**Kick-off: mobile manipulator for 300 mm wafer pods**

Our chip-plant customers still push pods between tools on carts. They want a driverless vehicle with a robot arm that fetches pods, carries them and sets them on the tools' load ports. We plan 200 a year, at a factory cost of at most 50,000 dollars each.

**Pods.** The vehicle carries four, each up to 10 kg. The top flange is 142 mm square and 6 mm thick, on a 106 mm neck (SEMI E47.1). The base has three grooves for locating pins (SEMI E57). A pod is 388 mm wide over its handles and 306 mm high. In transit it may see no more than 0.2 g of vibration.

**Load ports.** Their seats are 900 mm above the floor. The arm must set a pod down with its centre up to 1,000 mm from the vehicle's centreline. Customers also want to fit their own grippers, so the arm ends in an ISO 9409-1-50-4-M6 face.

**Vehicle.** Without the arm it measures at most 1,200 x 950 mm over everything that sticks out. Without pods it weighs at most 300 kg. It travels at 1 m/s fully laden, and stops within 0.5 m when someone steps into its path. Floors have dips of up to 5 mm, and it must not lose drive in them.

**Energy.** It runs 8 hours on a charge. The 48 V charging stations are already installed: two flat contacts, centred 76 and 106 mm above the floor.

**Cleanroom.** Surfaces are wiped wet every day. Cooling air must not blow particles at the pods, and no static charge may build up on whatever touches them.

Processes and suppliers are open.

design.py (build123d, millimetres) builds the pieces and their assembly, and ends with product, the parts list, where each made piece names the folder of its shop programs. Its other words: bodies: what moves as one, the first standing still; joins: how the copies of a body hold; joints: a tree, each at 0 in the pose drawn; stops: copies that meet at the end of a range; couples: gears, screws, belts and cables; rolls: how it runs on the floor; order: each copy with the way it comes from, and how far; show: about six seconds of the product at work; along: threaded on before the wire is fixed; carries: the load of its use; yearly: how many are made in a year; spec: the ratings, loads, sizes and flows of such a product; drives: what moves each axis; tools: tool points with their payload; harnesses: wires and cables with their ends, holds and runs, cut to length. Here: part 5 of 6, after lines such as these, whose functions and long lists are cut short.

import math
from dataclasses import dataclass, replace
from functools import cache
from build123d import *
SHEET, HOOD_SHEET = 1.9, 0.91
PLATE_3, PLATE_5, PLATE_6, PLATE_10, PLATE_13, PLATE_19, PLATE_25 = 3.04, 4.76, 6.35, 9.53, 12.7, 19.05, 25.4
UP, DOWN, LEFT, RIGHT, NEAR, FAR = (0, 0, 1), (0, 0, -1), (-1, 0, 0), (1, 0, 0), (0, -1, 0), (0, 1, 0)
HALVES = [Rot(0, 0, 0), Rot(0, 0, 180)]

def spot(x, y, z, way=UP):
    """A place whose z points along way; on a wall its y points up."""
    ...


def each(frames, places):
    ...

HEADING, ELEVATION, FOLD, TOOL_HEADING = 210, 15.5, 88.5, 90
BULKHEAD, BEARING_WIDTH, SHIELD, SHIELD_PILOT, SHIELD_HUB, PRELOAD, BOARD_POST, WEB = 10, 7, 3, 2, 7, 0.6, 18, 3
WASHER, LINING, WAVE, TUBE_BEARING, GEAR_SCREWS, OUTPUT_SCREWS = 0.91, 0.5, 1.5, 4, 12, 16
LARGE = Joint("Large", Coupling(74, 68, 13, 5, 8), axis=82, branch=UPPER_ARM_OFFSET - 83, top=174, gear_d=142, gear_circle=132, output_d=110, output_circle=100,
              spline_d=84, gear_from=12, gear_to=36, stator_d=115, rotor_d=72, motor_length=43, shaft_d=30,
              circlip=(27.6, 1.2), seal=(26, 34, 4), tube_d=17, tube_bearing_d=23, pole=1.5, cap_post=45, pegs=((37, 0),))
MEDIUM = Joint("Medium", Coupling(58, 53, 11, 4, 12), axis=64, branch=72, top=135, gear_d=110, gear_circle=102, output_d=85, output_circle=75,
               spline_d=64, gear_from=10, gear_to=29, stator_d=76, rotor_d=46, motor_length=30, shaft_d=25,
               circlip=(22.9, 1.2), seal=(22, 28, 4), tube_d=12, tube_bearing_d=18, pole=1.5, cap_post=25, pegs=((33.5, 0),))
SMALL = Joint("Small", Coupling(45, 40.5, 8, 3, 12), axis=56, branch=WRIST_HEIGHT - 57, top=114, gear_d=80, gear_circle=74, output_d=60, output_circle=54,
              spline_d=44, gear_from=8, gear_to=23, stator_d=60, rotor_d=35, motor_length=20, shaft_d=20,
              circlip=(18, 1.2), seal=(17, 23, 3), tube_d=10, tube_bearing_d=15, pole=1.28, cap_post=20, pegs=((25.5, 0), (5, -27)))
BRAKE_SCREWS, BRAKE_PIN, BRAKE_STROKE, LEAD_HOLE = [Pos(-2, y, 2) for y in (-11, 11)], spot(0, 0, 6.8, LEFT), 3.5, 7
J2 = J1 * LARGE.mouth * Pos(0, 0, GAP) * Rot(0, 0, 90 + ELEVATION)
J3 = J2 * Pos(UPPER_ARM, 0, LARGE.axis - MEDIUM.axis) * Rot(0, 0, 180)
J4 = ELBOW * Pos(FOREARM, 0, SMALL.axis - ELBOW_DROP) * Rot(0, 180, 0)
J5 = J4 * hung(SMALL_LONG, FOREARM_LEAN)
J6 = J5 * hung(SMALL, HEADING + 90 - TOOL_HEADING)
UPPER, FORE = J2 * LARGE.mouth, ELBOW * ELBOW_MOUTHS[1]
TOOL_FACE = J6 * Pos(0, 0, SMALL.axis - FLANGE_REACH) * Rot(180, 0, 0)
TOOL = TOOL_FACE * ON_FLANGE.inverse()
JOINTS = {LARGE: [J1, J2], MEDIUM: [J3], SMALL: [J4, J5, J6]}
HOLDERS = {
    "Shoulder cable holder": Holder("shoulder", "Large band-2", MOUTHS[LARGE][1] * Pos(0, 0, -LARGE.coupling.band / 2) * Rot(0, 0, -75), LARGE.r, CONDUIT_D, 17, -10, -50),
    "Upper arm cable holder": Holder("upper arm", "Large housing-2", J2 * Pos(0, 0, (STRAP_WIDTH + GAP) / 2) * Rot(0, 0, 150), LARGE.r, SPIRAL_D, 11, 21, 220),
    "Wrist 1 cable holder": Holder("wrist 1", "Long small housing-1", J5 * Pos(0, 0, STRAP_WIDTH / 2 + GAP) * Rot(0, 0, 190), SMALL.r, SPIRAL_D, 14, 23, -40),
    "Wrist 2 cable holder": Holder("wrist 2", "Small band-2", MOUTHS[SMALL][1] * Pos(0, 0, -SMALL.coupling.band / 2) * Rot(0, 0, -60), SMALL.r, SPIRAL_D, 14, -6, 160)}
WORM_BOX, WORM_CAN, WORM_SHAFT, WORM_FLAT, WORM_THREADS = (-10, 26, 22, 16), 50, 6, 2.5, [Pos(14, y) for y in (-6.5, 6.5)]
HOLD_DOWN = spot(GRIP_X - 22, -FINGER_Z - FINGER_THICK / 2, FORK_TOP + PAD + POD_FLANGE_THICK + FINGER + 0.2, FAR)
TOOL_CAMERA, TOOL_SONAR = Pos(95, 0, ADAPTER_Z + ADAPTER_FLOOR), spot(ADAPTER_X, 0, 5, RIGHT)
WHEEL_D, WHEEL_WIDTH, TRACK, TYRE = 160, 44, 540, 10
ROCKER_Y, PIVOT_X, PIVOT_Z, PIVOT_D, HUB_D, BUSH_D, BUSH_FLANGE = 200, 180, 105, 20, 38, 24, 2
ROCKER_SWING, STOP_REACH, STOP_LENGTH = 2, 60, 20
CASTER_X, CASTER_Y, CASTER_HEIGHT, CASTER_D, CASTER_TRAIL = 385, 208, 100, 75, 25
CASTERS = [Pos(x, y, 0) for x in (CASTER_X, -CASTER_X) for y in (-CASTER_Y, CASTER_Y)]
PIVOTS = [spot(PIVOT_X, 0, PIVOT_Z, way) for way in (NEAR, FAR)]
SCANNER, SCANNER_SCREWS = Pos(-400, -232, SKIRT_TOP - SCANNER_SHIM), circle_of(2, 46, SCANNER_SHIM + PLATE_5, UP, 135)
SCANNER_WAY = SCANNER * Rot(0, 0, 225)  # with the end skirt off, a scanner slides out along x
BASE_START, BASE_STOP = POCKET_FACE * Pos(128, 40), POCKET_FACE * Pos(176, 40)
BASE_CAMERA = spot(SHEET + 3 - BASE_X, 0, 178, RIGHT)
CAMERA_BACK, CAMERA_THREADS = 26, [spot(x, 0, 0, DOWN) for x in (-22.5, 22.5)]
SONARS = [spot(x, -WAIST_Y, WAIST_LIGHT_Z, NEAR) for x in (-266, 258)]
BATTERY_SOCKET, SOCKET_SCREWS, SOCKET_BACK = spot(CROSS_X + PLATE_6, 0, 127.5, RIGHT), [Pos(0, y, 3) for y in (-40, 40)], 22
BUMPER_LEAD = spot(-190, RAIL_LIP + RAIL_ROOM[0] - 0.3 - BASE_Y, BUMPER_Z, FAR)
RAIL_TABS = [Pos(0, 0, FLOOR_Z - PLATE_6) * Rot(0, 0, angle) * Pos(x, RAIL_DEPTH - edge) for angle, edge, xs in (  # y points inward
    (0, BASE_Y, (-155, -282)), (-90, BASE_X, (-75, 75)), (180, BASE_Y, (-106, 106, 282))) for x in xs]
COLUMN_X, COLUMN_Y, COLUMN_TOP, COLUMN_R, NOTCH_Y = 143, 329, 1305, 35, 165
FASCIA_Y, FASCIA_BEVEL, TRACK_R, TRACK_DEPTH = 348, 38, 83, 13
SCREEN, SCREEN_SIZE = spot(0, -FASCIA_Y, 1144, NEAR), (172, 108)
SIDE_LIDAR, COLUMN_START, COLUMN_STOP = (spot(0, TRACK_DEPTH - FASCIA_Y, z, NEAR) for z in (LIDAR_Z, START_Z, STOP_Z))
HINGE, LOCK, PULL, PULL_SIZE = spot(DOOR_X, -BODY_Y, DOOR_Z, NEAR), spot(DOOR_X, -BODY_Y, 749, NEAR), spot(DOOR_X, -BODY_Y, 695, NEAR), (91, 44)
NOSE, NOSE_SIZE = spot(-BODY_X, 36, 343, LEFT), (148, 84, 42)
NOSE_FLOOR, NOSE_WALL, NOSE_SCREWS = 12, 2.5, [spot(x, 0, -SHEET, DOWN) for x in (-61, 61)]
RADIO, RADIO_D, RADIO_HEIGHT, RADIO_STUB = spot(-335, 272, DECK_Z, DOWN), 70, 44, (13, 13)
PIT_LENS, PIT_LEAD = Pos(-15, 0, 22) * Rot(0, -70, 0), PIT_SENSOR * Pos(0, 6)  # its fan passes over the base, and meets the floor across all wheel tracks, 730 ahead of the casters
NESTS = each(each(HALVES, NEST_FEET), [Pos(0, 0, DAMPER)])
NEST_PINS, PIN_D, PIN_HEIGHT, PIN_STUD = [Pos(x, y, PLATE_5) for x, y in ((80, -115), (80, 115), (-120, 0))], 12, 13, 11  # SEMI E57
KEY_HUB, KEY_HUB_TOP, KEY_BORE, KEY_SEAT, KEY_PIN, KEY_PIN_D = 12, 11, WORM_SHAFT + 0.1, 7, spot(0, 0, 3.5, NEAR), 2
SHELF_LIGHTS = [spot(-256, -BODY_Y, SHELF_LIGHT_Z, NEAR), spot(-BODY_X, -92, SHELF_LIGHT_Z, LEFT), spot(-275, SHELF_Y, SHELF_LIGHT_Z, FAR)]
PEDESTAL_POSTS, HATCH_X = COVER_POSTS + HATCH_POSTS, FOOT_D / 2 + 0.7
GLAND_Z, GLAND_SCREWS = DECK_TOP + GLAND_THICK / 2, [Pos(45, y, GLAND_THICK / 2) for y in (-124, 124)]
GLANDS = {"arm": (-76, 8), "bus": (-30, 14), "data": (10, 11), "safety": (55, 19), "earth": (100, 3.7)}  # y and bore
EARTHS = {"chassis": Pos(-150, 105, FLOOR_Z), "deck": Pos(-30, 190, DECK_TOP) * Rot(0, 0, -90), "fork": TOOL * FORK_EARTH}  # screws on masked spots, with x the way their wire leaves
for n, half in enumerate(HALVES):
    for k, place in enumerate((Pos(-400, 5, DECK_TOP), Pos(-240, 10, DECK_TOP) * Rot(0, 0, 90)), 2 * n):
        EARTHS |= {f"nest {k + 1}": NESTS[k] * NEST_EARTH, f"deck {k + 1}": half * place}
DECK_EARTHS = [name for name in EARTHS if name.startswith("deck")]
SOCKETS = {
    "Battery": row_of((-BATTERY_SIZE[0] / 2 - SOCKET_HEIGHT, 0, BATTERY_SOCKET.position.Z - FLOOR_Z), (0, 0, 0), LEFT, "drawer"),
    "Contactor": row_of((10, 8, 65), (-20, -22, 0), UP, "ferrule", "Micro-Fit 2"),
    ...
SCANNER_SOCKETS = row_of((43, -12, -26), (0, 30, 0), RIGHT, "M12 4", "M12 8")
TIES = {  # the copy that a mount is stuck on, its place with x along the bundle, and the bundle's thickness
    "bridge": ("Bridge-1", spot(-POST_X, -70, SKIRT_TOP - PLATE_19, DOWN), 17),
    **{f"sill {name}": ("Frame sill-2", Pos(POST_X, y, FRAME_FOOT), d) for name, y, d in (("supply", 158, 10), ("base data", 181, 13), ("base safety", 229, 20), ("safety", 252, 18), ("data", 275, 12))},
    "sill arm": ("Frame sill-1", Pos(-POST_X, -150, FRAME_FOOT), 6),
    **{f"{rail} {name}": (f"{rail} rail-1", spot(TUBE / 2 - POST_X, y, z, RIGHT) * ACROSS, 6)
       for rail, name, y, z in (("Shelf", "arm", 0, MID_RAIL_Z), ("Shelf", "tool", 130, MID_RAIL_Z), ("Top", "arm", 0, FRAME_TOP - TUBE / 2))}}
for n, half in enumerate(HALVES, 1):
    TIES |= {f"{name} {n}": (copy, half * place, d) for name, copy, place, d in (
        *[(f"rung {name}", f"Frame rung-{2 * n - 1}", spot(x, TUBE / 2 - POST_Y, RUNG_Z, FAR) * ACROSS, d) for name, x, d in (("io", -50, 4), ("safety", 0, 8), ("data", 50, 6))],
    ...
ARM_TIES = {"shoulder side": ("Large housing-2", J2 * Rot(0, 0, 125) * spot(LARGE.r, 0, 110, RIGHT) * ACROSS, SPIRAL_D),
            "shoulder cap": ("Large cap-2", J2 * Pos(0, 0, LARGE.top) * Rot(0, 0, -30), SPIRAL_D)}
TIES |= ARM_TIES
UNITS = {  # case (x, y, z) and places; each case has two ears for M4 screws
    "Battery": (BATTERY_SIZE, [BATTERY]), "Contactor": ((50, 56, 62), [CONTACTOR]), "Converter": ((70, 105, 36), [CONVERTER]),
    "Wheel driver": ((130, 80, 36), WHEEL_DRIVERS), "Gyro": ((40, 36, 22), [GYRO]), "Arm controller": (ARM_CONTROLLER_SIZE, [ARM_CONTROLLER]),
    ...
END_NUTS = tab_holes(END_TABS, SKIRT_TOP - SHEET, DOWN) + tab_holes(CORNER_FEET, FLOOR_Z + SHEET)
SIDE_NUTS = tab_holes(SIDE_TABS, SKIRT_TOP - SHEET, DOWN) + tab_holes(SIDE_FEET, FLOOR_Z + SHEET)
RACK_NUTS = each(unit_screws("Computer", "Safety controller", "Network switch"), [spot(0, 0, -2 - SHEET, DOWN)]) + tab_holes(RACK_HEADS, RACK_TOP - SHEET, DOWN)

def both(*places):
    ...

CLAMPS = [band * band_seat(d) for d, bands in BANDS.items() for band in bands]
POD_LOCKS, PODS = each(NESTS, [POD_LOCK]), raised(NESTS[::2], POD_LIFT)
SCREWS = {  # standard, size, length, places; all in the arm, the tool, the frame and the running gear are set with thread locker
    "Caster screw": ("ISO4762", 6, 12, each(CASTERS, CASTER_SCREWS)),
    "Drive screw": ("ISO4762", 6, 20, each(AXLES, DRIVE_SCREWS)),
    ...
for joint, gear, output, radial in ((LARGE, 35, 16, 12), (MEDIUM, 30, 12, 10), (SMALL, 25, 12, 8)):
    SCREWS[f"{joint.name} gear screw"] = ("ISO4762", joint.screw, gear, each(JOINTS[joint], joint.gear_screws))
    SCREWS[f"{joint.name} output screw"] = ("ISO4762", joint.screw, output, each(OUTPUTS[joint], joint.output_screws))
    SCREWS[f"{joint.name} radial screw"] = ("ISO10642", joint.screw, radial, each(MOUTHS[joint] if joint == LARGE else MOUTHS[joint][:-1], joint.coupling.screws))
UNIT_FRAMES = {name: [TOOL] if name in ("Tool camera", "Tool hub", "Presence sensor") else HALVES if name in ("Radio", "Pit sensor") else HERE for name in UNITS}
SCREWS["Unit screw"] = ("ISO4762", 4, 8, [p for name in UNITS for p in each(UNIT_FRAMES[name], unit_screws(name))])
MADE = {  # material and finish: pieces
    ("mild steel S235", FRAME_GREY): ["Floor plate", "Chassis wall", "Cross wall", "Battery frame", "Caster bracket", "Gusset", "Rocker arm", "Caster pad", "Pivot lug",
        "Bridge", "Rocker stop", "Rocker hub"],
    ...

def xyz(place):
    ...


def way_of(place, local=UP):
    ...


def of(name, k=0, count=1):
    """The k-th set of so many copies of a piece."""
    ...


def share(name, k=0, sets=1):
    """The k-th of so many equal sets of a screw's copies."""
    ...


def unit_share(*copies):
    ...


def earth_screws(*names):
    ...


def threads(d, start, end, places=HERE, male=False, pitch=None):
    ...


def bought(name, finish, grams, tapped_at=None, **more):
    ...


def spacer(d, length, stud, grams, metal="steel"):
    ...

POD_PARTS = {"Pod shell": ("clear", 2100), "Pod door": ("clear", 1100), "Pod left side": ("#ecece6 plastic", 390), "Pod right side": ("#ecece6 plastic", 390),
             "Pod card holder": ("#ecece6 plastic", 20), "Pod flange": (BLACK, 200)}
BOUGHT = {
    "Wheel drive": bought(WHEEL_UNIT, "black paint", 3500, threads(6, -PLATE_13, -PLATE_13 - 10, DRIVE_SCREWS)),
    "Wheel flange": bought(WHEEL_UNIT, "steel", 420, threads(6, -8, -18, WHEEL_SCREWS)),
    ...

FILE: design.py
for joint, gear, gear_grams, torque, motor_grams, bearing, tube_bearing in ((LARGE, 32, (1250, 750, 300), 3.9, (1130, 330), 6806, 6703), (MEDIUM, 25, (620, 380, 150), 2, (470, 130), 6805, 6701),
                                                                            (SMALL, 17, (260, 160, 60), 0.7, (190, 55), 6804, 6700)):
    gear_name, motor_name = f"strain wave reducer size {gear}, hat type, 101:1, with sealed crossed-roller bearing", f"frameless motor {joint.stator_d} mm, 48 V, {torque} N m rated, {2 * torque} N m peak"
    bearing_name = f"BEARING {bearing}" if joint != LARGE else "ball bearing 6806-2RS, 30 x 42 x 7"
    tube_bearing_name = f"ball bearing {tube_bearing}-2RS, {joint.tube_d} x {joint.tube_bearing_d} x {TUBE_BEARING}"
    BOUGHT.update({f"{joint.name} {name}": piece for name, piece in {
        **{name: bought(gear_name, "steel", grams) for name, grams in zip(("flexspline", "circular spline", "wave generator"), gear_grams)},
        "stator": bought(motor_name, "copper", motor_grams[0]), "rotor": bought(motor_name, "blackened steel", motor_grams[1]),
        "bearing inner": bought(bearing_name, "steel", 8), "bearing outer": bought(bearing_name, "steel", 14),
        "tube bearing inner": bought(tube_bearing_name, "steel", 1), "tube bearing outer": bought(tube_bearing_name, "steel", 2),
        "preload washer": bought(f"wave spring washer for a {joint.bearing_d} bore, free height 2, {2 * joint.shaft_d} N as fitted", "blackened steel", 1),
        "shaft seal": bought("shaft seal {} x {} x {}".format(*joint.seal), "black rubber", 1, material="rubber FKM"),
        "circlip": bought(f"spiral retaining ring of flat wire, for a shaft of {joint.shaft_d - 1}", "blackened steel", 2),
        "brake spring": bought(f"nested wave spring {joint.shaft_d - 1} x {joint.shaft_d + 8}, two turns of four waves, free height 2.5, {round(3800 * torque / joint.shaft_d, -1):.0f} N at {WAVE}", "blackened steel", 2),
        "motor encoder": bought(f"magnetic nonius encoder ring, 32 and 31 pole pairs of {joint.pole}, bore {joint.shaft_d - 1}", "blackened steel", 12),
        "output encoder": bought(f"magnetic nonius encoder ring with hub, 32 and 31 pole pairs of {joint.pole}, bore {joint.tube_d - 1}", "blackened steel", 18, threads(3, 0, -4, [joint.ring_screw])),
        "cap post": spacer(3, joint.cap_post, 6, joint.cap_post // 5)}.items()})
    BOUGHT[f"{joint.name} circular spline"]["threads"] = threads(joint.screw, -2 * WEB, -18, joint.output_screws)

pieces = {name: {"folder": name.lower().replace(" ", "_").replace("-", "_"), "material": material, "finish": finish} for (material, finish), names in MADE.items() for name in names} | BOUGHT
pieces["Nest pin"]["threads"], pieces["Nest"]["threads"] = threads(6, -2, -PIN_STUD, male=True), threads(6, 0, -PLATE_5, NEST_PINS)
bodies, joints, stops, joins, couples, drives, order = {"vehicle": []}, [], [], [], [], [], []


def hinge(name, on, moves, place, travel=None, **more):
    joints.append({"name": name, "type": "hinge", "on": on, "moves": moves, "at": xyz(place), "axis": way_of(place), **({"range": travel} if travel else {}), **more})


def join(how, base, *copies):
    joins.extend([copy, base, how] for copy in copies)


def put(copies, way=UP, travel=300, **more):
    return {"put": [copies] if isinstance(copies, str) else copies, "from": list(way), "travel": travel, **more}


def fasten(*sets, far=0, aside=None):
    """Steps that drive these screws, one for each direction. far: how deep they lie; aside: the move that brings them over their holes."""
    ways = {}
    for copy in (copy for copies in sets for copy in copies):
        name, _, number = copy.rpartition("-")
        _, _, length, places = SCREWS[name]
        ways.setdefault((tuple(way_of(places[int(number) - 1])), length), []).append(copy)
    return [{"put": copies, "path": [[v * (length + 1 + far) for v in way], list(aside)]} if aside else put(copies, way, length + 1 + far) for (way, length), copies in ways.items()]


def group(name, first, *steps):
    return {"group": name, "steps": [{"put": [first]}, *steps]}


# ---------------------------------------------------------------- chassis and running gear
join("weld", "Floor plate-1", *of("Chassis wall", 0, 2), *of("Cross wall", 0, 2), *of("Rocker stop", 0, 4))
order += [{"put": ["Floor plate-1"]}, put(["Battery frame-1", *of("Rocker stop", 0, 4)]), *[put(of(name, 0, 2)) for name in ("Chassis wall", "Cross wall", "Bridge", "Caster bracket", "Gusset")]]
for k, (side, out, inward) in enumerate((("near", NEAR, FAR), ("far", FAR, NEAR))):
    n, bushes = k + 1, of("Rocker bush", k, 2)
    join("weld", f"Chassis wall-{n}", "Bridge-1", "Bridge-2", "Battery frame-1", f"Caster bracket-{n}", f"Gusset-{n}")
    join("weld", f"Rocker arm-{n}", f"Rocker hub-{n}", f"Caster pad-{n}")
    join("press", f"Rocker hub-{n}", *bushes)
    join("glue", f"Wheel hub-{n}", f"Tyre-{n}")
    bodies[f"{side} rocker"] = [*[f"{name}-{n}" for name in ("Rocker arm", "Rocker hub", "Caster pad", "Wheel drive", "Caster plate")], *bushes, *share("Drive screw", k, 2), *share("Caster screw", k, 4)]
    bodies[f"{side} wheel"] = [f"Wheel flange-{n}", f"Wheel hub-{n}", f"Tyre-{n}", *share("Wheel screw", k, 2)]
    hinge(f"{side} rocker", "vehicle", f"{side} rocker", PIVOTS[k] * Pos(0, 0, ROCKER_Y), [-ROCKER_SWING, ROCKER_SWING], holds_by="load")
    stops += [{"joint": f"{side} rocker", "at": end * out[1] * ROCKER_SWING, "between": [f"Rocker arm-{n}", stop]} for end, stop in zip((-1, 1), of("Rocker stop", k, 2))]
    hinge(f"{side} wheel", f"{side} rocker", f"{side} wheel", spot(0, out[1] * TRACK / 2, WHEEL_D / 2, FAR))
    drives.append({"joint": f"{side} wheel", "by": [f"Wheel drive-{n}", f"Wheel flange-{n}"], "rated": 24, "peak": 40, "speed": 870, "brake": True})
    order += [group(f"{side} wheel", f"Wheel hub-{n}", put(f"Tyre-{n}", out)),
              group(f"{side} rocker", f"Rocker arm-{n}", put(f"Rocker hub-{n}", inward), put(f"Caster pad-{n}", DOWN), put(bushes[0], inward), put(bushes[1], out),
                    put([f"Wheel drive-{n}", f"Wheel flange-{n}"], inward), *fasten(share("Drive screw", k, 2)), put(f"@{side} wheel", out), *fasten(share("Wheel screw", k, 2))),
              put(f"@{side} rocker", out), put(f"Pivot lug-{n}", out), *fasten(share("Lug screw", k, 2)), put(f"Rocker pin-{n}", out), *fasten(share("Pivot screw", k, 2))]
for k, (place, on) in enumerate(zip(CASTERS, ("near rocker", "far rocker", "vehicle", "vehicle"))):
    n = k + 1
    bodies[f"caster {n}"], bodies[f"caster wheel {n}"] = [f"Caster fork-{n}"], [f"Caster wheel-{n}"]
    hinge(f"caster swivel {n}", on, f"caster {n}", place * Pos(0, 0, CASTER_HEIGHT - 10))
    hinge(f"caster wheel {n}", f"caster {n}", f"caster wheel {n}", place * spot(-CASTER_TRAIL, 0, CASTER_D / 2, FAR))
    order += [put([f"Caster {part}-{n}" for part in ("plate", "fork", "wheel")], DOWN), *fasten(share("Caster screw", k, 4))]


def fit_board(copy, k):
    return [put(of("Short post", k, 4), UP, 20), put(copy, UP, 60), *fasten(share("Board screw", k, 5))]


def fit_units(copies, way=UP, travel=300):
    return [put(copies, way, travel), *fasten(unit_share(*copies), far=travel * (way == UP))]


def fit_in_panel(copy, nut, place):
    return [put(copy, way_of(place), 60), put(nut, way_of(place, DOWN), 32)]


def latch(name, on, axis, motor, shaft, *turning):
    """A worm gear motor that turns a latch by a quarter: its body, joint and drive."""
    bodies[name] = [shaft, *turning]
    hinge(name, on, name, axis, [0, 90])
    drives.append({"joint": name, "by": [motor, shaft], "rated": 0.3, "peak": 0.6, "speed": 180, "brake": True})  # the worm holds it


order += [*fit_board("Power board-1", 0), *fit_units(["Contactor-1"]), *fit_units(["Converter-1"]),
          *fit_units(["Wheel driver-1"], NEAR), *fit_units(["Wheel driver-2"], FAR), put("Battery socket-1", RIGHT, 60), *fasten(share("Socket screw")), *fit_units(["Battery-1"], RIGHT, 450)]
SIDES = [(k, k + 1, half, way_of(half, NEAR), way_of(half, FAR), way_of(half, LEFT), way_of(half, RIGHT)) for k, half in enumerate(HALVES)]

# ---------------------------------------------------------------- base covers
join("press", "Dock bracket-1", *of("Dock nut", 0, 4))
order += [group("dock bracket", "Dock bracket-1", put(of("Dock nut", 0, 4), UP, 10)),
          group("dock", "Dock panel-1", put(of("Charging contact", 0, 2), LEFT), *fasten(share("Contact screw")), put(of("Terminal post", 0, 2), RIGHT, 30), *fasten(share("Terminal screw")),
                put("@dock bracket", RIGHT), *fasten(share("Dock screw"))), put("@dock"), *fasten(share("Dock foot screw"))]
order += fasten(earth_screws("chassis"))
for k, n, half, *_ in SIDES:
    tabs = of("Rail tab", k, len(RAIL_TABS))
    join("weld", f"Bumper rail-{n}", *tabs)
    join("snap", f"Bumper rail-{n}", f"Bumper-{n}")
    order += [group(f"bumper {n}", f"Bumper rail-{n}", put(tabs, DOWN, 30), {"put": [f"Bumper-{n}"], "in_place": "threaded"}), put(f"@bumper {n}", DOWN, 60), *fasten(share("Rail screw", k, 2))]
on_top_plate = []
for k, n, half, near, far, left, right in SIDES:
    nuts = of("Waist nut", k, 4)
    join("press", f"Waist side-{n}", *nuts[:2])
    join("press", f"Waist end-{n}", *nuts[2:])
    for panel, light, lenses in (("Waist side", "Side light strip", of("Waist lens", k, 5)[:3]), ("Waist end", "End light strip", of("Waist lens", k, 5)[3:])):
        join("glue", f"{light}-{n}", f"{panel}-{n}", *lenses)
    order += [group(f"waist side {n}", f"Waist side-{n}", put(nuts[:2], UP, 10), put(f"Side light strip-{n}", far), put(of("Waist lens", k, 5)[:3], near),
                    *[step for m, place in enumerate(SONARS, 2 * k + 1) for step in fit_in_panel(f"Sonar-{m}", f"Sensor nut-{m}", half * place)]),
              group(f"waist end {n}", f"Waist end-{n}", put(nuts[2:], UP, 10), put(f"End light strip-{n}", right), put(of("Waist lens", k, 5)[3:], left)),
              group(f"scanner {n}", f"Scanner-{n}", put(f"Scanner shim-{n}"))]
    on_top_plate += [put(f"@waist side {n}"), put(f"@waist end {n}"), *fasten(share("Waist screw", k, 2)), put(f"@scanner {n}", way_of(half * SCANNER_WAY, RIGHT))]
order += [group("top plate", "Top plate-1", *on_top_plate, *fasten(share("Scanner screw"))), put("@top plate"), *fit_units(["Gyro-1"]),
          *fit_board("IO board-1", 1), *fit_board("IO board-3", 3)]
join("glue", "End skirt-2", "Blind panel-1")
join("glue", "Side skirt-1", "Rating plate-1")
for k, n, half, near, far, left, right in SIDES:  # the skirts close the base once it is wired
    join("glue", f"End skirt-{n}", f"End window-{n}")
    join("glue", f"End window-{n}", f"Camera bracket-{n}")
    nuts, corners = of("Skirt nut", k, len(END_NUTS + SIDE_NUTS)), [f"Scanner corner skirt-{n}", f"Plain corner skirt-{n}"]
    join("press", f"End skirt-{n}", *nuts[:2])
    for corner, lap, nut in zip(corners, of("Seam strip", k, 2), nuts[2:]):
        join("weld", lap, f"End skirt-{n}", corner)  # spot welds
        join("press", corner, nut)
    join("press", f"Side skirt-{n}", *nuts[4:], *of("Pocket stud", k, 4))
    join("glue", f"Side skirt-{n}", f"Grip inset-{n}")
    join("glue", f"Button pocket-{n}", f"Stop collar-{n}")
    order += [group(f"camera {n}", f"Camera bracket-{n}", put(f"Depth camera-{2 * k + 1}", left), *fasten(share("Camera screw", 2 * k, 4))),
              group(f"end skirt {n}", f"End skirt-{n}", put(of("Seam strip", k, 2), right), put(corners, left), put(nuts[:2], DOWN, 10), put(nuts[2:4], UP, 10),
                    put([f"End window-{n}", *["Blind panel-1"] * k], right), put(f"@camera {n}", right)),
              group(f"side skirt {n}", f"Side skirt-{n}", put(nuts[4], DOWN, 10), put(nuts[5:], UP, 10), put(of("Pocket stud", k, 4), near, 15),
                    put([f"Button pocket-{n}", f"Grip inset-{n}"], far), put(of("Pocket nut", k, 4), far, 15), put(f"Stop collar-{n}", way_of(half * BASE_STOP)),
                    *fit_in_panel(f"Stop button-{2 * k + 1}", f"Button nut-{4 * k + 1}", half * BASE_STOP),
                    *fit_in_panel(f"Start button-{2 * k + 1}", f"Button nut-{4 * k + 2}", half * BASE_START)),
              put(f"@side skirt {n}", near), put(f"@end skirt {n}", left), *fasten(share("Skirt foot screw", k, 2))]
order += fasten(share("Skirt screw"))

# ---------------------------------------------------------------- body
for k, n, *_ in SIDES:
    for post, rungs in ((f"Cabinet post-{n}", k), (f"Deck post-{n}", 1 - k)):
        join("weld", post, f"Frame sill-{n}", f"Shelf rail-{n}", f"Top rail-{n}", *of("Frame rung", rungs, 2))
    join("weld", f"Top rail-{n}", f"Head bar-{n}")
order += [put(of("Deck spacer", 0, 4)), group("deck plate", "Deck plate-1", *fit_units(of("Radio", 0, 2) + of("Pit sensor", 0, 2), DOWN)), put("@deck plate"),
          put("Gland plate-1", RIGHT, 60), put("Gland plate-2", LEFT, 60), *fasten(share("Gland screw"), earth_screws(*DECK_EARTHS)),
          group("column frame", "Frame sill-1", put(["Cabinet post-1", "Deck post-1"]), put(["Shelf rail-1", "Top rail-1"], LEFT), put(of("Frame rung", 0, 4), RIGHT),
                put(["Cabinet post-2", "Deck post-2"], RIGHT), put(["Frame sill-2", "Shelf rail-2", "Top rail-2"], RIGHT), put(of("Head bar", 0, 2))),
          *fit_units(["Filter fan-1"]), put("@column frame"), *fasten(share("Frame bolt", 0, 2), aside=(-450, 0, 0)), *fasten(share("Frame bolt", 1, 2), aside=(450, 0, 0)),
          put(of("Cabinet wall", 0, 2), UP, 1100), *fasten(share("Wall foot screw")), *fit_units(["Arm controller-1"], UP, 1100),
          group("electronics", "Electronics plate-1", put(of("Rack nut", 0, 6), NEAR, 10), put(of("Rack nut", 3, 2), DOWN, 10),
                *fit_units(["Computer-1", "Safety controller-1", "Network switch-1"], FAR)), put("@electronics", UP, 1100), *fasten(share("Rack screw"))]
for k, n, half, near, far, left, right in SIDES:
    order += [*fit_board(f"IO board-{2 * n}", 2 * n), put(of("Nest post", k, 4)), put([f"Cabinet corner strip-{n}", f"Deck corner strip-{n}"])]
for k, n, half, near, far, left, right in SIDES:
    join("glue", "Deck plate-1", f"Cabinet corner strip-{n}", f"Deck corner strip-{n}")
    join("glue", f"Body shell-{n}", f"Cabinet corner lens-{n}", f"Deck corner lens-{n}")
    join("glue", f"Deck rim-{n}", f"Rim pad-{n}")
    join("glue", f"Shelf rim-{n}", *of("Shelf lens", k, 3), f"Shelf light strip-{n}")
    join("press", f"Sensor housing-{n}", *of("Housing insert", k, 2))  # knurled, and set with heat
    join("weld", f"Body shell-{n}", f"Fixed leaf-{n}", *of("Door stop", k, 2))  # spot welds
    join("weld", f"Door-{n}", f"Door leaf-{n}")
    for panel, unit in (("Body shell", "Handshake unit"), ("Door", "Door pull"), ("Fascia", "Battery gauge")):
        join("snap", f"{panel}-{n}", f"{unit}-{n}")
    bodies[f"door {n}"], bodies[f"lock {n}"] = [f"{name}-{n}" for name in ("Door", "Door leaf", "Door pull", "Lock barrel", "Lock nut")], [f"Lock cam-{n}"]
    hinge(f"door {n}", "vehicle", f"door {n}", half * HINGE * Rot(0, 90, 0), [0, 90], after={f"lock {n}": 90}, holds_by=[f"Fixed leaf-{n}", f"Door leaf-{n}"])
    stops.append({"joint": f"door {n}", "at": 0, "between": [f"Door-{n}", f"Door stop-{2 * n}"]})
    hinge(f"lock {n}", f"door {n}", f"lock {n}", half * LOCK, [0, 90], holds_by=[f"Lock barrel-{n}", f"Lock cam-{n}"])
    order += [put(f"Column panel-{n}", UP, 1100), *fasten(share("Panel screw", k, 2)),
              group(f"shell {n}", f"Body shell-{n}", put(of("Door stop", k, 2), far), put([f"Fixed leaf-{n}", f"Door leaf-{n}"], far), put(f"Door-{n}", near), put(f"Door pull-{n}", near),
                    put([f"Lock barrel-{n}", f"Lock cam-{n}"], near), put(f"Lock nut-{n}", far, 30), put(f"Lock tongue-{n}", far, 30), *fasten(share("Lock screw", k, 2)), put(f"Handshake unit-{n}", left)),
              put(f"@shell {n}", left, 500), *fasten(share("Shell screw", k, 2)[:4]),
              group(f"nose {n}", f"Sensor housing-{n}", put(of("Housing insert", k, 2), right), put(f"Depth camera-{2 * n}", left), *fasten(share("Camera screw", 2 * k + 1, 4))),
              put(f"@nose {n}", left), *fasten(share("Housing screw", k, 2)),
              put([f"Cabinet corner lens-{n}", f"Deck corner lens-{n}"], left),
              group(f"shelf {n}", f"Shelf-{n}", put(f"Shelf rim-{n}"), *fasten(share("Shelf rim screw", k, 2)), put(of("Shelf post", k, 4), UP, 60),
                    put(f"Cabinet roof-{n}", DOWN), *fasten(share("Roof screw", k, 2)), put(f"Shelf light strip-{n}"),
                    *[put(lens, way_of(half * place)) for lens, place in zip(of("Shelf lens", k, 3), SHELF_LIGHTS)]),
              put(f"@shelf {n}", UP, 600), *fasten(share("Shelf screw", k, 2), share("Shell screw", k, 2)[4:], share("Wall head screw", k, 2)),
              group(f"deck {n}", f"Deck cover-{n}", put(f"Deck rim-{n}"), *fasten(share("Rim screw", k, 2)), put(f"Rim pad-{n}", right, 30)), {"put": [f"@deck {n}"], "path": [[0, 0, 8], [450 * left[0], 0, 0]]}]
    bodies[f"lock {n}"] += [f"Lock tongue-{n}", f"Lock screw-{n}"]
join("press", "Electronics plate-1", *of("Rack nut", 0, len(RACK_NUTS)))
order += fasten(share("Rack head screw"))
for k, nest in enumerate(NESTS):
    aside = [450 * v for v in way_of(nest, LEFT)]
    motor, shaft, key, pin = (f"{name}-{k + 1}" for name in ("Pod lock motor", "Pod lock shaft", "Pod lock key", "Key pin"))
    latch(f"pod lock {k + 1}", "vehicle", POD_LOCKS[k], motor, shaft, key, pin)
    join("press", key, pin)
    order += [put(of("Damper", k, 4), UP, 60), group(f"pod lock {k + 1}", key, put([motor, shaft], DOWN, 30), put(pin, way_of(nest * KEY_PIN), 20)),
              group(f"nest {k + 1}", f"Nest-{k + 1}", put(of("Nest pin", k, 3)), put(of("Pin nut", k, 3), DOWN, 10),
                    put(f"@pod lock {k + 1}", DOWN, 40, turn={"at": xyz(POD_LOCKS[k]), "axis": list(UP), "angle": 90}), *fasten(share("Worm motor screw", k, 5), earth_screws(f"nest {k + 1}")),
                    *fit_in_panel(f"Seat sensor-{k + 1}", f"Sensor nut-{k + 6}", nest)),
              {"put": [f"@nest {k + 1}"], "path": [[0, 0, 40], aside]}, *fasten(share("Nest screw", k, 4), far=20, aside=aside)]
join("press", "Arm plate-1", *of("Foot dowel", 0, 2))
order += [group("arm plate", "Arm plate-1", put(of("Foot dowel", 0, 2))), put("@arm plate"), *fasten(share("Arm plate screw")), put("Foot-1"), *fasten(share("Foot screw")), *fit_units(["Cable junction-1"]),
          put(of("Pedestal post", 0, len(PEDESTAL_POSTS))), put("Pedestal cover-1", NEAR), *fasten(share("Pedestal screw", 0, 2))]

# ---------------------------------------------------------------- arm
AXES = [  # name, size, which of that size, housing, link before and after, range from the pose, the torque that motor and reducer give without end, the reducer's repeated peak, speed
    ("base", LARGE, 0, "Large housing-1", "vehicle", "shoulder", [-360, 360], 281, 433, 120),
    ("shoulder", LARGE, 1, "Large housing-2", "shoulder", "upper arm", [-360 - ELEVATION, 360 - ELEVATION], 281, 433, 120),
    ("elbow", MEDIUM, 0, "Medium housing-1", "upper arm", "forearm", [FOLD - 160, FOLD + 160], 140, 204, 180),
    ("wrist 1", SMALL, 0, "Small housing-1", "forearm", "wrist 1", [-360, 360], 51, 70, 180),
    ("wrist 2", SMALL, 1, "Long small housing-1", "wrist 1", "wrist 2", [-360, 360], 51, 70, 180),
    ("wrist 3", SMALL, 2, "Small housing-2", "wrist 2", "tool", [-360, 360], 51, 70, 180)]


def coupled(j, k):
    """The screws and the band of the k-th socket of a size."""
    return [*of(f"{j.name} radial screw", k, j.coupling.count), f"{j.name} band-{k + 1}"]


def couple_up(copies):
    return [*fasten(copies[:-1]), {"put": copies[-1:], "in_place": "opened"}]


closing = []

for i, (name, j, k, housing, before, after, travel, rated, peak, speed) in enumerate(AXES):
    frame = JOINTS[j][k]
    back, ahead = way_of(frame), way_of(frame, DOWN)
    (stator, rotor, shaft, shield, star, motor_ring, board, flexspline, generator, spline, flange, tube, output_ring, gap_ring, gasket, cap) = (f"{j.name} {part}-{k + 1}" for part in (
        "stator", "rotor", "rotor shaft", "end shield", "brake star", "motor encoder", "drive board", "flexspline", "wave generator", "circular spline", "output flange",
        "cable tube", "output encoder", "gap ring", "gasket", "cap"))
    inner, outer, cap_posts = of(f"{j.name} bearing inner", k, 2), of(f"{j.name} bearing outer", k, 2), of(f"{j.name} cap post", k, 3)
    washers, linings = of(f"{j.name} brake washer", k, 3), of(f"{j.name} brake lining", k, 2)
    spring, circlip, preload, seal, tube_inner, tube_outer = (f"{j.name} {part}-{k + 1}" for part in ("brake spring", "circlip", "preload washer", "shaft seal", "tube bearing inner", "tube bearing outer"))
    gear_screws, output_screws = of(f"{j.name} gear screw", k, GEAR_SCREWS), of(f"{j.name} output screw", k, OUTPUT_SCREWS)
    solenoid, pin, bush, set_screw = (f"{part}-{i + 1}" for part in ("Brake solenoid", "Brake pin", "Lead bush", "Encoder set screw"))
    posts, brake_screws, cap_screws = of("Board post", i, 3), share("Brake screw", i, 6), share("Cap screw", i, 6)
    carrier, driven = (after, before) if j == LARGE else (before, after)
    bodies.setdefault(after, [])
    bodies[carrier] += [housing, stator, shield, board, flexspline, gasket, cap, solenoid, bush, preload, *outer, *cap_posts, *posts, *gear_screws, *brake_screws, *cap_screws]
    bodies[driven] += [spline, flange, seal, tube, tube_inner, output_ring, set_screw, gap_ring, *output_screws, *coupled(j, k)]
    bodies[f"{name} rotor"], bodies[f"{name} star"] = [shaft, rotor, motor_ring, generator, spring, circlip, tube_outer, *washers, *inner], [star, *linings]
    bodies[f"{name} brake"], guide = [pin], frame * j.brake * BRAKE_PIN
    hinge(name, before, after, frame, travel)
    joints.append({"name": f"{name} brake", "type": "slide", "on": carrier, "moves": f"{name} brake", "at": xyz(guide), "axis": way_of(guide), "range": [0, BRAKE_STROKE], "holds_by": [solenoid, pin]})
    hinge(f"{name} rotor", carrier, f"{name} rotor", frame * Pos(0, 0, j.motor_z))
    hinge(f"{name} clutch", f"{name} rotor", f"{name} star", frame * Pos(0, 0, j.star_z + SHEET / 2), holds_by=[washers[1], linings[1]])
    couples.append({"follows": f"{name} rotor", "drive": name, "ratio": -101 if j == LARGE else 101, "between": [generator, spline], "unit": True})
    drives.append({"joint": name, "by": [stator, rotor], "rated": rated, "peak": peak, "speed": speed, "brake": True})
    join("glue", housing, stator, gasket, outer[0])  # the rear bearing floats in the end shield, under its wave washer
    join("glue", shield, bush)
    join("glue", shaft, rotor, motor_ring)
    join("press", shaft, generator, *inner)
    join("glue", star, *linings)
    join("press", flange, tube, seal)
    join("glue", tube, tube_inner)
    order += [group(f"{name} rotor", shaft, put(rotor, back), put([inner[0], outer[0]], ahead), put([inner[1], outer[1]], back)),
              group(f"{name} star", star, put(linings[0], ahead), put(linings[1], back)), group(f"{name} flange", flange, put(tube, ahead), put(seal, back)),
              group(name, housing, *[put(copies, back) for copies in (stator, f"@{name} rotor", preload, shield, bush, posts, washers[0], f"@{name} star", washers[1], spring, washers[2])],
                    {"put": [circlip], "in_place": "wound"}, put([solenoid, pin], back), *fasten(brake_screws),
                    put([flexspline, generator, spline], ahead), *fasten(gear_screws), put(f"@{name} flange", ahead), *fasten(output_screws), put(gap_ring, ahead),
                    *[put(copies, back) for copies in ([tube_inner, tube_outer], motor_ring, board, cap_posts, output_ring)], put(set_screw, way_of(frame * j.ring_screw), 6))]
    closing += [put(gasket, back, 100), put(cap, back, 100), *fasten(cap_screws)]

UPPER_END, FORE_END = [*share("Upper tube screw"), "Medium band-2"], [*share("Forearm tube screw"), "Small band-4"]
bodies["upper arm"] += ["Shoulder cone-1", "Upper tube-1", "Upper nut ring-1", *share("Cone screw"), *coupled(LARGE, 2), *UPPER_END]
bodies["forearm"] += ["Elbow-1", "Forearm tube-1", "Forearm nut ring-1", "Elbow band-1", *share("Elbow screw"), *FORE_END]
# Retaining compound fills the play of the tubes' four spigots, so that they cannot fret; for service the arm parts at the joints' outputs.
join("glue", "Upper tube-1", "Shoulder cone-1", "Upper nut ring-1", "Medium housing-1")
join("glue", "Forearm tube-1", "Elbow-1", "Forearm nut ring-1", "Small housing-1")
for k, (link, tube) in enumerate((("upper arm", "Upper"), ("forearm", "Forearm"))):
    bodies[link] += [*of(f"{tube} cable band", 0, 2), *of("Cable clamp", k), *of("Bundle clamp", k), *share("Band screw", k, 2), *share("Clamp screw", k, 2)]
    join("clamp", f"{tube} tube-1", *of(f"{tube} cable band", 0, 2))
CLAMP_COPIES = ["Bundle clamp-1", *of("Cable clamp", 0, 2), "Bundle clamp-2"]
bodies["upper arm"] += [f"Tie mount-{list(TIES).index(name) + 1}" for name in ARM_TIES]
STRAP_COPIES = [*of("Large cable strap", 0, 2), *of("Small cable strap", 0, 2)]
for (name, holder), strap in zip(HOLDERS.items(), STRAP_COPIES):
    bodies[holder.body] += [f"{name}-1", strap]
    join("clamp", strap, holder.on, f"{name}-1")
TOOL_UNITS = ["Tool camera-1", "Tool hub-1", "Presence sensor-1"]
bodies["tool"] += [*[f"{name}-1" for name in ("Wrist sleeve", "Force sensor", "Tool flange", "Tool dowel", "Tool adapter", "Fork", "Neck hood", "Head hood", "Cable grommet", "Sensor amplifier")],
                   "Hold-down cheek-1", "Hold-down motor-1", *share("Worm motor screw", 4, 5), *earth_screws("fork"),
                   "Sonar-5", "Sensor nut-5", *TOOL_UNITS, *unit_share(*TOOL_UNITS), *of("Fork pad", 0, 2), *of("Hood post", 0, 4),
                   *[copy for name in ("Sensor", "Flange", "Tool", "Fork", "Pad", "Cheek", "Hood") for copy in share(f"{name} screw")]]
join("press", "Tool flange-1", "Tool dowel-1")
join("glue", "Neck hood-1", "Sensor amplifier-1")
latch("hold-down", "tool", TOOL * HOLD_DOWN * spot(0, 0, 0, DOWN), "Hold-down motor-1", "Hold-down shaft-1", "Hold-down finger-1", "Shaft end washer-1", "Shaft end screw-1")
outward, sideways = way_of(TOOL_FACE), way_of(TOOL * HOLD_DOWN)
order += [put("@base"), *couple_up(coupled(LARGE, 0)), put("@shoulder", way_of(J2)), *couple_up(coupled(LARGE, 1)),
          group("upper tube", "Upper tube-1", put("Shoulder cone-1", way_of(UPPER, DOWN)), *fasten(share("Cone screw")), put("Upper nut ring-1", way_of(UPPER), 30),
                put(of("Upper cable band", 0, 2), way_of(UPPER), 450), *fasten(share("Band screw", 0, 2))),
          put("@upper tube", way_of(UPPER)), *couple_up(coupled(LARGE, 2)), put("@elbow", way_of(UPPER)), *couple_up(UPPER_END),
          put("Elbow-1", way_of(J3, DOWN), 100), *couple_up(coupled(MEDIUM, 0)),
          put("Forearm tube-1", way_of(FORE), 100), *couple_up([*share("Elbow screw"), "Elbow band-1"]), put(of("Forearm cable band", 0, 2), way_of(FORE), 400), *fasten(share("Band screw", 1, 2)),
          put("Forearm nut ring-1", way_of(FORE), 30), put("@wrist 1", way_of(FORE), 100), *couple_up(FORE_END),
          group("outer wrist", "@wrist 2", put("@wrist 3", way_of(J5, DOWN), 100), *couple_up(coupled(SMALL, 1))), put("@outer wrist", way_of(J4, DOWN)), *couple_up(coupled(SMALL, 0)),
          group("tool flange", "Force sensor-1", put("Wrist sleeve-1", way_of(J6)), *fasten(share("Sensor screw")), put("Tool flange-1", outward), *fasten(share("Flange screw")), put("Tool dowel-1", outward)),
          put("@tool flange", outward), *couple_up(coupled(SMALL, 2)), *closing,
          put("Tool adapter-1", outward), *fasten(share("Tool screw")), *fit_in_panel("Sonar-5", "Sensor nut-5", TOOL * TOOL_SONAR), *fit_units(["Tool camera-1"]),
          group("hold-down", "Hold-down cheek-1", put(["Hold-down motor-1", "Hold-down shaft-1"], way_of(TOOL * HOLD_DOWN, DOWN), 40), *fasten(share("Worm motor screw", 4, 5)),
                put("Hold-down finger-1", sideways, 30), put("Shaft end washer-1", sideways, 10), *fasten(share("Shaft end screw"))),
          group("fork", "Fork-1", *fit_units(["Tool hub-1"]), *fit_units(["Presence sensor-1"], DOWN), put(of("Fork pad", 0, 2)), *fasten(share("Pad screw"), earth_screws("fork")),
                put("@hold-down"), *fasten(share("Cheek screw")), put(of("Hood post", 0, 4))),
          put("@fork", UP, 100), *fasten(share("Fork screw")), put(["Neck hood-1", "Head hood-1"], UP, 100), *fasten(share("Hood screw")),
          {"put": ["Cable grommet-1"], "in_place": "opened"}, put("Sensor amplifier-1", UP, 100),
          *[step for (name, h), strap in zip(HOLDERS.items(), STRAP_COPIES) for step in (put(f"{name}-1", way_of(h.strap, RIGHT), 10), {"put": [strap], "in_place": "threaded"})],
          *[put(copy, way_of(place, RIGHT), 30) for copy, place in zip(CLAMP_COPIES, CLAMPS)], *fasten(share("Clamp screw")),
          {"put": ["Pedestal hatch-1"], "path": [[0, 0, 40], [0, 200, 0]]}, *fasten(share("Pedestal screw", 1, 2))]

# ---------------------------------------------------------------- fascias, trim and pods
for k, n, half, near, far, left, right in SIDES:
    bodies[f"pod {n}"] = [f"{name}-{n}" for name in POD_PARTS]
    joints.append({"name": f"pod {n}", "type": "slide", "on": "vehicle", "moves": f"pod {n}", "at": xyz(NESTS[2 * k]), "axis": list(UP), "range": [0, 60], "loose": True, "after": {"base": 50}})  # with the arm no longer above it
    order += [group(f"fascia {n}", f"Fascia-{n}", put(f"Screen-{n}", far), *fasten(share("Screen screw", k, 2)), put([f"Battery gauge-{n}", f"Side lidar-{n}"], near), *fasten(share("Lidar screw", k, 2)),
                    *fit_in_panel(f"Stop button-{2 * n}", f"Button nut-{4 * k + 3}", half * COLUMN_STOP), *fit_in_panel(f"Start button-{2 * n}", f"Button nut-{4 * n}", half * COLUMN_START)),
              put(f"@fascia {n}", near), *fasten(share("Fascia screw", k, 2)), put(bodies[f"pod {n}"], UP, 100)]
order += [put("Rating plate-1", NEAR), put("Earth strap-1", DOWN), *fasten(share("Strap screw"))]
groups = {"@" + step["group"]: step["steps"] for step in order if "group" in step}
for n, (carrier, place, _) in enumerate(TIES.values(), 1):
    join("glue", carrier, f"Tie mount-{n}")
    arrives = next(k for k, step in enumerate(order) for copy in step.get("put", []) if carrier in [copy, *[c for inner in groups.get(copy, []) for c in inner["put"]]])
    order.insert(arrives + 1, put(f"Tie mount-{n}", way_of(place), 20))


# ================================================================ wiring
# 48 V from the battery, behind its main switch, 20 A and 45 A for seconds: charging plates (15 A, dead behind an ideal diode), arm controller (15 A), converter (5 A), and behind the contactor the wheel drivers (10 A each).
# 24 V, 8 A from the converter, with CAN: computer, safety controller, gyro and four IO boards; without it: switch and fan. Each outlet has its fuse.
# CAN, 250 kbit/s in a star with both terminators at its middle, also reaches the wheel drivers and the battery's management, which reports charge and temperature and ends the charging.
# Wheel driver: its motor, brake and encoder. Arm controller: 48 V and the twisted pair of RS-485 through all hollow shafts (12 A in AWG16 to the elbow, whose board fuses the AWG20 beyond at 6.3 A), and the tool cable.
# Each joint's drive board: its motor and brake, and both encoders by the read heads that it carries. The bus ends at the force sensor.
# Safety controller: four stop buttons, the column's two reset buttons, both bumpers, scanners, side lidars, pit sensors and safety encoders, and the arm's "stowed" in;
# the scanners' field choice, contactor coil, the drivers' torque-off and the arm's stop input out. It chooses the field by the wheels' speed and direction:
# 1000 long above 0.6 m/s, which it allows only with the arm stowed, 450 below that, a ring for turning on the spot, and the bare outline for docking under 0.1 m/s.
# IO boards: lights, the base's start buttons, sonars, seat sensors, pod locks, gauges, and by RS-485 the load-port links. Computer: cameras and aerials. Switch: screens, scanners, arm. Tool hub: its sensors and the hold-down.
# Static: each nest with its pins is bonded to the deck plate, the fork by the tool cable's earth core and the arm controller's case, and the deck to the chassis with its drag strap.
# Mean draw: controls, sensors and dimmed lights 107 W, brakes on holding current 12, arm 200 and wheels 110 for 45% of the time each: 259 W, or 8.3 h on 90% of the battery's 2400 Wh.
CUT_LENGTHS = {
    "Battery": [405], "Battery data": [340], "Contactor": [185], "Converter": [160], "Charging": [130, 85, 95], "Wheel supply 1": [220], "Wheel bus 1": [235],
    "Wheel motor 1": [305], "Wheel encoder 1": [220], "Wheel supply 2": [275], "Wheel bus 2": [330], "Wheel motor 2": [305], "Wheel encoder 2": [220],
    "Arm supply": [455, 200, 125], "Near IO bus": [275], "Bus": [165, 200, 165, 405, 175, 200, 420, 180, 380, 190, 325, 255, 200, 325, 195, 390, 205, 150],
    "Base stop circuit": [185, 320, 305, 320, 185, 240, 200, 285, 305, 200, 185, 215, 255, 555, 210, 190, 210, 190, 240, 330, 215],
    "Body stop circuit": [725, 275, 260, 340, 780, 250, 340, 410, 250, 770, 285, 320, 260, 320, 655], "Base data": [185, 310, 280, 380, 185, 295, 380, 505, 230, 515, 235],
    "Body network": [535, 785, 375, 535, 470, 365, 800, 360], "Patch cable": [290], "Camera and aerial 1": [385, 540, 385, 550], "Camera and aerial 2": [385, 515, 385, 515],
    "Deck earth": [325, 130], "Near sonar 1": [180], "Side light 1": [235], "End light 1": [100], "Gauge 1": [770, 465], "Base button 1": [340], "Far sonar 1": [180],
    "Cabinet 1": [130, 270, 245, 220, 165, 550, 290, 185, 280, 145, 255, 75, 215], "Low earth 1": [195], "Low lock 1": [225], "Low seat 1": [110], "Deck light 1": [240],
    "Near sonar 2": [180], "Side light 2": [235], "End light 2": [100], "Gauge 2": [770, 465], "Base button 2": [340], "Far sonar 2": [180],
    "Cabinet 2": [130, 270, 245, 220, 165, 550, 290, 185, 280, 145, 255, 75, 215], "Low earth 2": [195], "Low lock 2": [225], "Low seat 2": [110], "Deck light 2": [240],
    "Base motor": [60], "Base brake": [45], "Shoulder motor": [60], "Shoulder brake": [45], "Elbow motor": [50], "Elbow brake": [38], "Wrist 1 motor": [38],
    "Wrist 1 brake": [34], "Wrist 2 motor": [38], "Wrist 2 brake": [34], "Wrist 3 motor": [38], "Wrist 3 brake": [34], "Base bus": [695, 395, 430], "Shoulder bus": [380],
    "Upper arm bus": [620], "Forearm bus": [755], "Wrist 1 bus": [190], "Wrist 2 bus": [180], "Wrist 3 bus": [175], "Tool feed": [745, 465],
    "Flat tool cable": [905, 815, 135, 160, 158, 30, 288, 710, 245, 30, 540, 555, 475, 145], "Tool camera": [85], "Tool sonar": [85], "Amplifier": [235], "Presence": [105], "Fork earth": [70], "Hold-down": [85]
}
harnesses = []
COLOURS = ["brown", "white", "blue", "black", "grey", "pink", "green", "yellow"]


def port(board, number, **more):
    return {"board": board, "ref": f"J{number}", "keyed": "labelled", **more}


def end_at(copy, place, by="lead", **more):
    return {"on": copy, "by": by, "at": xyz(place), "out": way_of(place), "row": way_of(place, RIGHT), **more}


def plug(copy, k=0, **more):
    """The k-th socket of a bought unit."""
    name, _, number = copy.rpartition("-")
    frames, sockets = (both(SCANNER), SCANNER_SOCKETS) if name == "Scanner" else (each(UNIT_FRAMES[name], UNITS[name][1]), SOCKETS[name])
    by, place = sockets[k]
    return end_at(copy, frames[int(number) - 1] * place * Rot(0, 0, 90 * by.startswith("pluggable")), by, keyed="labelled", **more)


def tie(name, **more):
    _, place, d = TIES[name]
    return {"tie": f"Tie mount-{list(TIES).index(name) + 1}", "at": xyz(place * Pos(0, 0, 5.3 + d / 2)), "along": way_of(place, RIGHT), **more}


def gland(name):
    return {"by": "Gland plate-2", "at": [0, GLANDS[name][0], GLAND_Z], "along": list(UP), "after": "Gland plate-2"}


def earth(name):
    return end_at(*earth_screws(name), EARTHS[name] * spot(0, 0, 0, RIGHT), "ring M4", row=way_of(EARTHS[name]))


def breakout(place):
    return {"at": xyz(place), "along": way_of(place)}


def points(frame, *spots):
    return [xyz(frame * Pos(*p)) for p in spots]


def pinned(nets, first):
    """nets: those of the first end's pins in turn, - for none; at the second end they follow each other from pin first."""
    used = [(net, pin) for pin, net in enumerate(nets.split(), 1) if net != "-"]
    return [(net, str(pin), str(first + k)) for k, (net, pin) in enumerate(used)]


def cable(kind, d, nets="", amps=0.1, first=1):
    return {"kind": kind, "d": d, **({"cores": [[*core, colour, amps] for core, colour in zip(pinned(nets, first), COLOURS)]} if nets else {"amps": amps})}


def wires(nets, *sizes):
    return [(*wire, *size) for wire, size in zip(pinned(nets, 1), sizes)]


def harness(name, after, *leads, cover=None):
    """Each lead: a cable, or a list of wires and cables, then its first end, the holds and points on its way, and its second end. cover: one for all runs, or a list."""
    nodes, runs, made = [], {}, {"name": name, "after": after, "ends": {}, "holds": {}, "runs": [], "cables": [], "wires": []}
    for conductors, *way in leads:
        names, between = [], []
        for stop in way:
            if not isinstance(stop, dict):
                between.append(list(stop))
                continue
            nodes += [stop] * (stop not in nodes)
            names.append(f"{'h' if 'along' in stop else 'x'}{nodes.index(stop) + 1}")
            made["holds" if "along" in stop else "ends"][names[-1]] = stop
            if len(names) > 1:
                runs.setdefault(frozenset(names[-2:]), []).append((names[-2], between, names[-1]))
            between = []
        a, b = names[0], names[-1]
        for conductor in [conductors] if isinstance(conductors, dict) else conductors:
            if isinstance(conductor, dict):
                made["cables"].append({**conductor, "from": a, "to": b})
            else:
                net, pin, other, *size = conductor
                made["wires"].append([net, f"{a}.{pin}", f"{b}.{other}", *size])
    covers = cover if isinstance(cover, list) else [cover] * len(runs)
    for ((a, between, b), *others), length, wrap in zip(runs.values(), CUT_LENGTHS[name], covers, strict=True):
        made["runs"].append({"via": [a, length, *between, b], **({"cover": wrap or "ties"} if wrap or len(others) > 1 else {})})
    harnesses.append(made)


def pair(nets, gauge, amps):
    return wires(nets, *[(f"AWG{gauge} silicone {'black' if net == 'GND' else 'red'}", amps) for net in nets.split() if net != "-"])


# ---------------------------------------------------------------- 48 V
POWER = "Power board-1"
harness("Battery", "Battery socket-1", (pair("GND +48V", 12, 20), port(POWER, 1), (-280, 14, 150), (-200, 5, 160), (-60, 0, 140), end_at("Battery socket-1", BATTERY_SOCKET * spot(0, 12, -SOCKET_BACK, DOWN), "solder", pitch=12)))
CAN = cable("1x2x0.25 screened twisted-pair cable", 4, "GND CAN_H CAN_L", 0.05)
harness("Battery data", "Battery socket-1", (CAN, port(POWER, 19), (-225, -22, 122), (-60, -12, 115), end_at("Battery socket-1", BATTERY_SOCKET * spot(0, -14, -SOCKET_BACK, DOWN), "solder", pitch=4)))
harness("Contactor", "Battery-1", (pair("DRIVES +48V", 12, 20), port(POWER, 3), (-305, -44, 150), (-345, -52, 170), plug("Contactor-1", pitch=14)))
harness("Converter", "Battery-1", (pair("CONVERTER GND +24V GND", 16, 8), port(POWER, 7), (-285, 65, 120), (-340, 88, 132), plug("Converter-1")))
harness("Charging", "@dock", *[(pair(nets, 12, 15), port(POWER, 2), (-315, -4, 130), breakout(spot(-385, -8, 125, LEFT)),
                                       end_at(f"Terminal screw-{n}", spot(*xyz(SCREWS["Terminal screw"][3][n - 1]), out), "ring M5", row=RIGHT)) for nets, n, out in (("- CHARGE", 1, NEAR), ("GND", 2, FAR))])
for n, side, net in ((1, -1, "NEAR"), (2, 1, "FAR")):
    driver, motor = f"Wheel driver-{n}", f"Wheel drive-{n}"
    harness(f"Wheel supply {n}", "Battery-1", (pair(f"GND {net}", 16, 10), port(POWER, 3 + n), (-252, side * 85, 135), (-240, side * 165, 140), plug(driver, 1)))
    harness(f"Wheel bus {n}", "Battery-1", (CAN, port(POWER, 16 + n), (-265, side * 95, 150), (-262, side * 150, 152), plug(driver, 4)))
    harness(f"Wheel motor {n}", "Battery-1", (wires("U V W BRAKE+ BRAKE-", *[(f"AWG14 silicone {colour}", 10) for colour in COLOURS[:3]], ("AWG22 silicone red", 0.5), ("AWG22 silicone black", 0.5)),
                                              plug(driver, 2), (-180, side * 190, 160), (-60, side * 155, 168), end_at(motor, Pos(12, side * 152, 110), pitch=4)), cover="braid")
    harness(f"Wheel encoder {n}", "Battery-1", (cable("2x2x0.14 screened cable", 4, "+5V GND DATA+ DATA-"), plug(driver, 3), (-140, side * 190, 145), (-60, side * 174, 150), end_at(motor, Pos(-14, side * 172, 110))))
# What rises into the body is plugged in the open base. Its tails stand in the middle while top plate, deck and column come down over them, and are tied and plugged with their units.
AT_ARM, AT_RACK = {"after": "Arm controller-1"}, {"after": "@electronics"}
harness("Arm supply", "Battery-1", (pair("GND ARM", 14, 12.5), port(POWER, 6), (-235, 60, 150), (-110, 20, 165), (-80, -40, 205), (-10, -76, 245), gland("arm"),
                                    (-15, -90, 345), (-70, -142, 335), tie("sill arm", **AT_ARM), plug("Arm controller-1", 4, **AT_ARM)), cover="braid")

# ---------------------------------------------------------------- 24 V and CAN
def outlet(number, amps=1):
    """The cable and the plug of one of the power board's 24 V outlets; those to J14 carry CAN too."""
    nets = f"FUSED{number}>+24V GND"
    return cable("2x2x0.34 twisted-pair cable", 5, nets + " CAN_H CAN_L", amps) if number <= 14 else cable("2x0.34 cable", 4, nets, amps), port(POWER, number)


bridge = tie("bridge")
rising, to_rack = [bridge, (-75, -62, 195), (-15, -35, 235), gland("bus")], [(5, 10, 365), (50, 135, 355), tie("sill supply", **AT_RACK), (190, 185, 335)]
harness("Near IO bus", "Battery-1", (*outlet(14), (-200, 45, 140), (-165, 30, 205), (-190, 10, 262), port("IO board-1", 1, after="IO board-1")))
harness("Bus", "Battery-1",
        (*outlet(8), bridge, (-30, -85, 215), plug("Gyro-1", after="Gyro-1")),
        (*outlet(9), bridge, (-30, -60, 205), (100, -20, 245), (195, 0, 266), port("IO board-3", 1, after="IO board-3")),
        (*outlet(10), *rising, (-30, 0, 350), (-150, 110, 350), (-265, 115, 352), port("IO board-2", 1, after="IO board-2")),
        (*outlet(11), *rising, (35, -55, 345), (150, -110, 350), (265, -115, 352), port("IO board-4", 1, after="IO board-4")),
        (*outlet(12, 2.4), *rising, *to_rack, plug("Computer-1", **AT_RACK)), (*outlet(13, 1.6), *rising, *to_rack, plug("Safety controller-1", 2, **AT_RACK)),
        (*outlet(15), *rising, *to_rack, plug("Network switch-1", **AT_RACK)),
        (*outlet(16), *rising, (-25, -45, 335), plug("Filter fan-1", after="Filter fan-1")))


# ---------------------------------------------------------------- stop circuit
def guard(name, first, nets="A+ A- B+ B-"):
    count = len(nets.split())
    return cable(f"{count}x0.25 cable", 4.6 if count < 6 else 6.3, " ".join(f"{name}_{net}" for net in nets.split()), 0.3, first)


def button(copy, place, depth):
    return end_at(copy, place * spot(0, 0, -depth, DOWN), "ferrule", pitch=4.5)


GUARDED, DRIVER = "24V 0V OSSD1 OSSD2", "STO1 STO2 0V"
from_base, from_body = [gland("safety"), (5, 100, 365), (45, 205, 350), tie("sill base safety", **AT_RACK)], [(50, 245, 345), tie("sill safety")]
base_stops, scanners, speeds = (plug("Safety controller-1", k, fitted_in_place=True, **AT_RACK) for k in (0, 3, 4))
column_stops, interlocks = (plug("Safety controller-1", k) for k in (1, 5))
harness("Base stop circuit", "IO board-3",
        *[(guard(f"SCANNER{n}", 8 * k + 1, GUARDED + " FIELD_A1 FIELD_A2 FIELD_B1 FIELD_B2"), plug(f"Scanner-{n}", 1), *points(half, (-270, -185, 195), (-235, -155, 220)),
           tie(f"waist scanner {n}"), *from_base, scanners) for k, n, half, *_ in SIDES],
        *[(guard(f"STOP{2 * k + 1}", 4 * k + 1), button(f"Stop button-{2 * k + 1}", half * BASE_STOP, 32), *points(half, (185, -205, 160), (180, -165, 205)),
           tie(f"waist stop {n}"), *from_base, base_stops) for k, n, half, *_ in SIDES],
        (guard("NEAR", 9, DRIVER), plug("Wheel driver-1"), (-265, -175, 170), (-245, -157, 210), tie("waist scanner 1"), *from_base, base_stops),
        (guard("FAR", 12, DRIVER), plug("Wheel driver-2"), (-250, 185, 170), (-200, 158, 215), tie("waist stop 2"), *from_base, base_stops),
        (guard("COIL", 15, "+ 0V"), plug("Contactor-1", 1), (-370, -95, 175), (-210, -100, 185), (-150, -90, 220), *from_base, base_stops),
        *[(cable("2x0.25 cable", 3.5, f"EDGE{n}_A EDGE{n}_B", 0.01, 17 + 2 * k), end_at(f"Bumper-{n}", half * BUMPER_LEAD), *points(half, (-190, -272, 62), (-205, -275, 160)),
           tie(f"edge {n}"), *points(half, (-265, -195, 195), (-238, -158, 218)), tie(f"waist scanner {n}"), *from_base, base_stops) for k, n, half, *_ in SIDES],
        *[(cable("3x2x0.14 screened twisted-pair cable", 4.5, " ".join(f"SPEED{n}_{net}" for net in "5V 0V SIN+ SIN- COS+ COS-".split()), 0.1, 6 * k + 1),
           end_at(f"Wheel drive-{n}", half * Pos(0, -60, 110)), (15, 95 * k - 20, 175), *from_base, speeds) for k, n, half, *_ in SIDES])
harness("Body stop circuit", "@electronics",
        *[(guard(f"LIDAR{n}", 4 * k + 1, GUARDED), end_at(f"Side lidar-{n}", half * SIDE_LIDAR * spot(0, 0, 0, DOWN)), (0, 200 + 40 * k, 395), *from_body, column_stops) for k, n, half, *_ in SIDES],
        *[(conductors, button(f"{name} button-{2 * n}", half * place, depth), tie(f"rung safety {n}"), (15, 200 + 60 * k, 430), *from_body, column_stops) for k, n, half, *_ in SIDES
          for conductors, name, place, depth in ((guard(f"STOP{2 * n}", 4 * k + 9), "Stop", COLUMN_STOP, 32), (guard(f"RESET{n}", 4 * k + 17, "TEST IN LAMP 0V"), "Start", COLUMN_START, 30))],
        (guard("ARM", 1, "A+ A- B+ B- STOWED_A+ STOWED_A- STOWED_B+ STOWED_B-"), plug("Arm controller-1"), (-120, -265, 365), (-20, -150, 385), (20, 180, 390), *from_body, interlocks),
        *[(guard(f"PIT{n}", 5 * k + 9, "24V 0V TEST A B"), end_at(f"Pit sensor-{n}", half * PIT_LEAD * spot(0, 0, 0, DOWN), "M8 5"), *points(half, (-360, 293, 358), (-200, 265, 328)),
           tie(f"sill pit {n}"), *[(82, -200, 355), (75, 150, 390)] * k, *from_body, interlocks) for k, n, half, *_ in SIDES])

# ---------------------------------------------------------------- data
ETHERNET, USB, COAX = cable("Cat6", 5), cable("USB cable", 4, amps=0.7), cable("coax", 2.8)
from_base = [gland("data"), (15, 50, 350), (55, 160, 340), tie("sill base data", **AT_RACK), (185, 200, 335)]
harness("Base data", "IO board-3",
        *[(ETHERNET, plug(f"Scanner-{n}"), *points(half, (-275, -225, 180), (-245, -190, 210)), tie(f"waist data {n}"), *from_base, plug("Network switch-1", n, **AT_RACK)) for k, n, half, *_ in SIDES],
        *[(USB, end_at(f"Depth camera-{2 * k + 1}", half * BASE_CAMERA * Pos(30, 8.5, CAMERA_BACK), "USB-C"), *points(half, (-215, 90, 188), (-150, 90, 220)), *from_base, plug("Computer-1", n, **AT_RACK))
          for k, n, half, *_ in SIDES])

harness("Body network", "@electronics",
        *[(ETHERNET, end_at(f"Screen-{n}", half * SCREEN * spot(50, -30, COLUMN_Y - FASCIA_Y - 14, DOWN), "RJ45"), tie(f"rung data {n}"), (10 - 40 * k, 215 + 55 * k, 370), tie("sill data"), plug("Network switch-1", 4 + k))
          for k, n, half, *_ in SIDES],
        (ETHERNET, plug("Arm controller-1", 1), (-120, -245, 380), (-45, -150, 390), (-20, 220, 350), tie("sill data"), plug("Network switch-1", 6)))
harness("Patch cable", "@electronics", (ETHERNET, plug("Computer-1", 3), (230, 285, 420), (360, 280, 420), plug("Network switch-1", 3)))
for k, n, half, *_ in SIDES:
    onward = [tie(f"sill camera {n}"), (60, 60 - 30 * k, 375), (110, 185 + 25 * k, 385), (200, 200 + 25 * k, 395)]
    harness(f"Camera and aerial {n}", f"@nose {n}", (USB, end_at(f"Depth camera-{2 * n}", half * NOSE * spot(0, 0, NOSE_FLOOR, DOWN), "USB-C"), *onward, plug("Computer-1", 6 + k)),
            (COAX, end_at(f"Radio-{n}", half * RADIO * spot(0, 0, 0, DOWN), "SMA"), *points(half, (-320, 225, 350), (-230, 80, 335)), *onward, plug("Computer-1", 4 + k)))


# ---------------------------------------------------------------- lights, buttons and small sensors
def io(board, k, uses):
    """The cable and the plug of port k of an IO board; uses: which of the port's four pins."""
    nets = " ".join(net if str(pin) in uses else "-" for pin, net in enumerate(("+24V", f"IN{k}", "GND", f"OUT{k}"), 1))
    return cable(f"{len(uses)}x0.14 cable", 3, nets, 0.25), port(f"IO board-{board}", k + 2)


def behind(copy, place, depth):
    return end_at(copy, place * spot(0, 0, -depth, DOWN))


def worm_lead(copy, place):
    return end_at(copy, place * spot(WORM_CAN, 0, -WORM_BOX[3] / 2, RIGHT))


LIGHT, SENSOR, ALL = "14", "123", "1234"
BOND = wires("EARTH", ("0.75 mm2 flex green-yellow", 0))
harness("Deck earth", *earth_screws("chassis"), (wires("EARTH", ("2.5 mm2 flex green-yellow", 0)), earth("chassis"), (-90, 105, 90), (-82, 102, 195), (-10, 100, 240), gland("earth"),
                                                (-12, 118, 330), {**earth("deck"), "after": earth_screws("deck")[0]}))
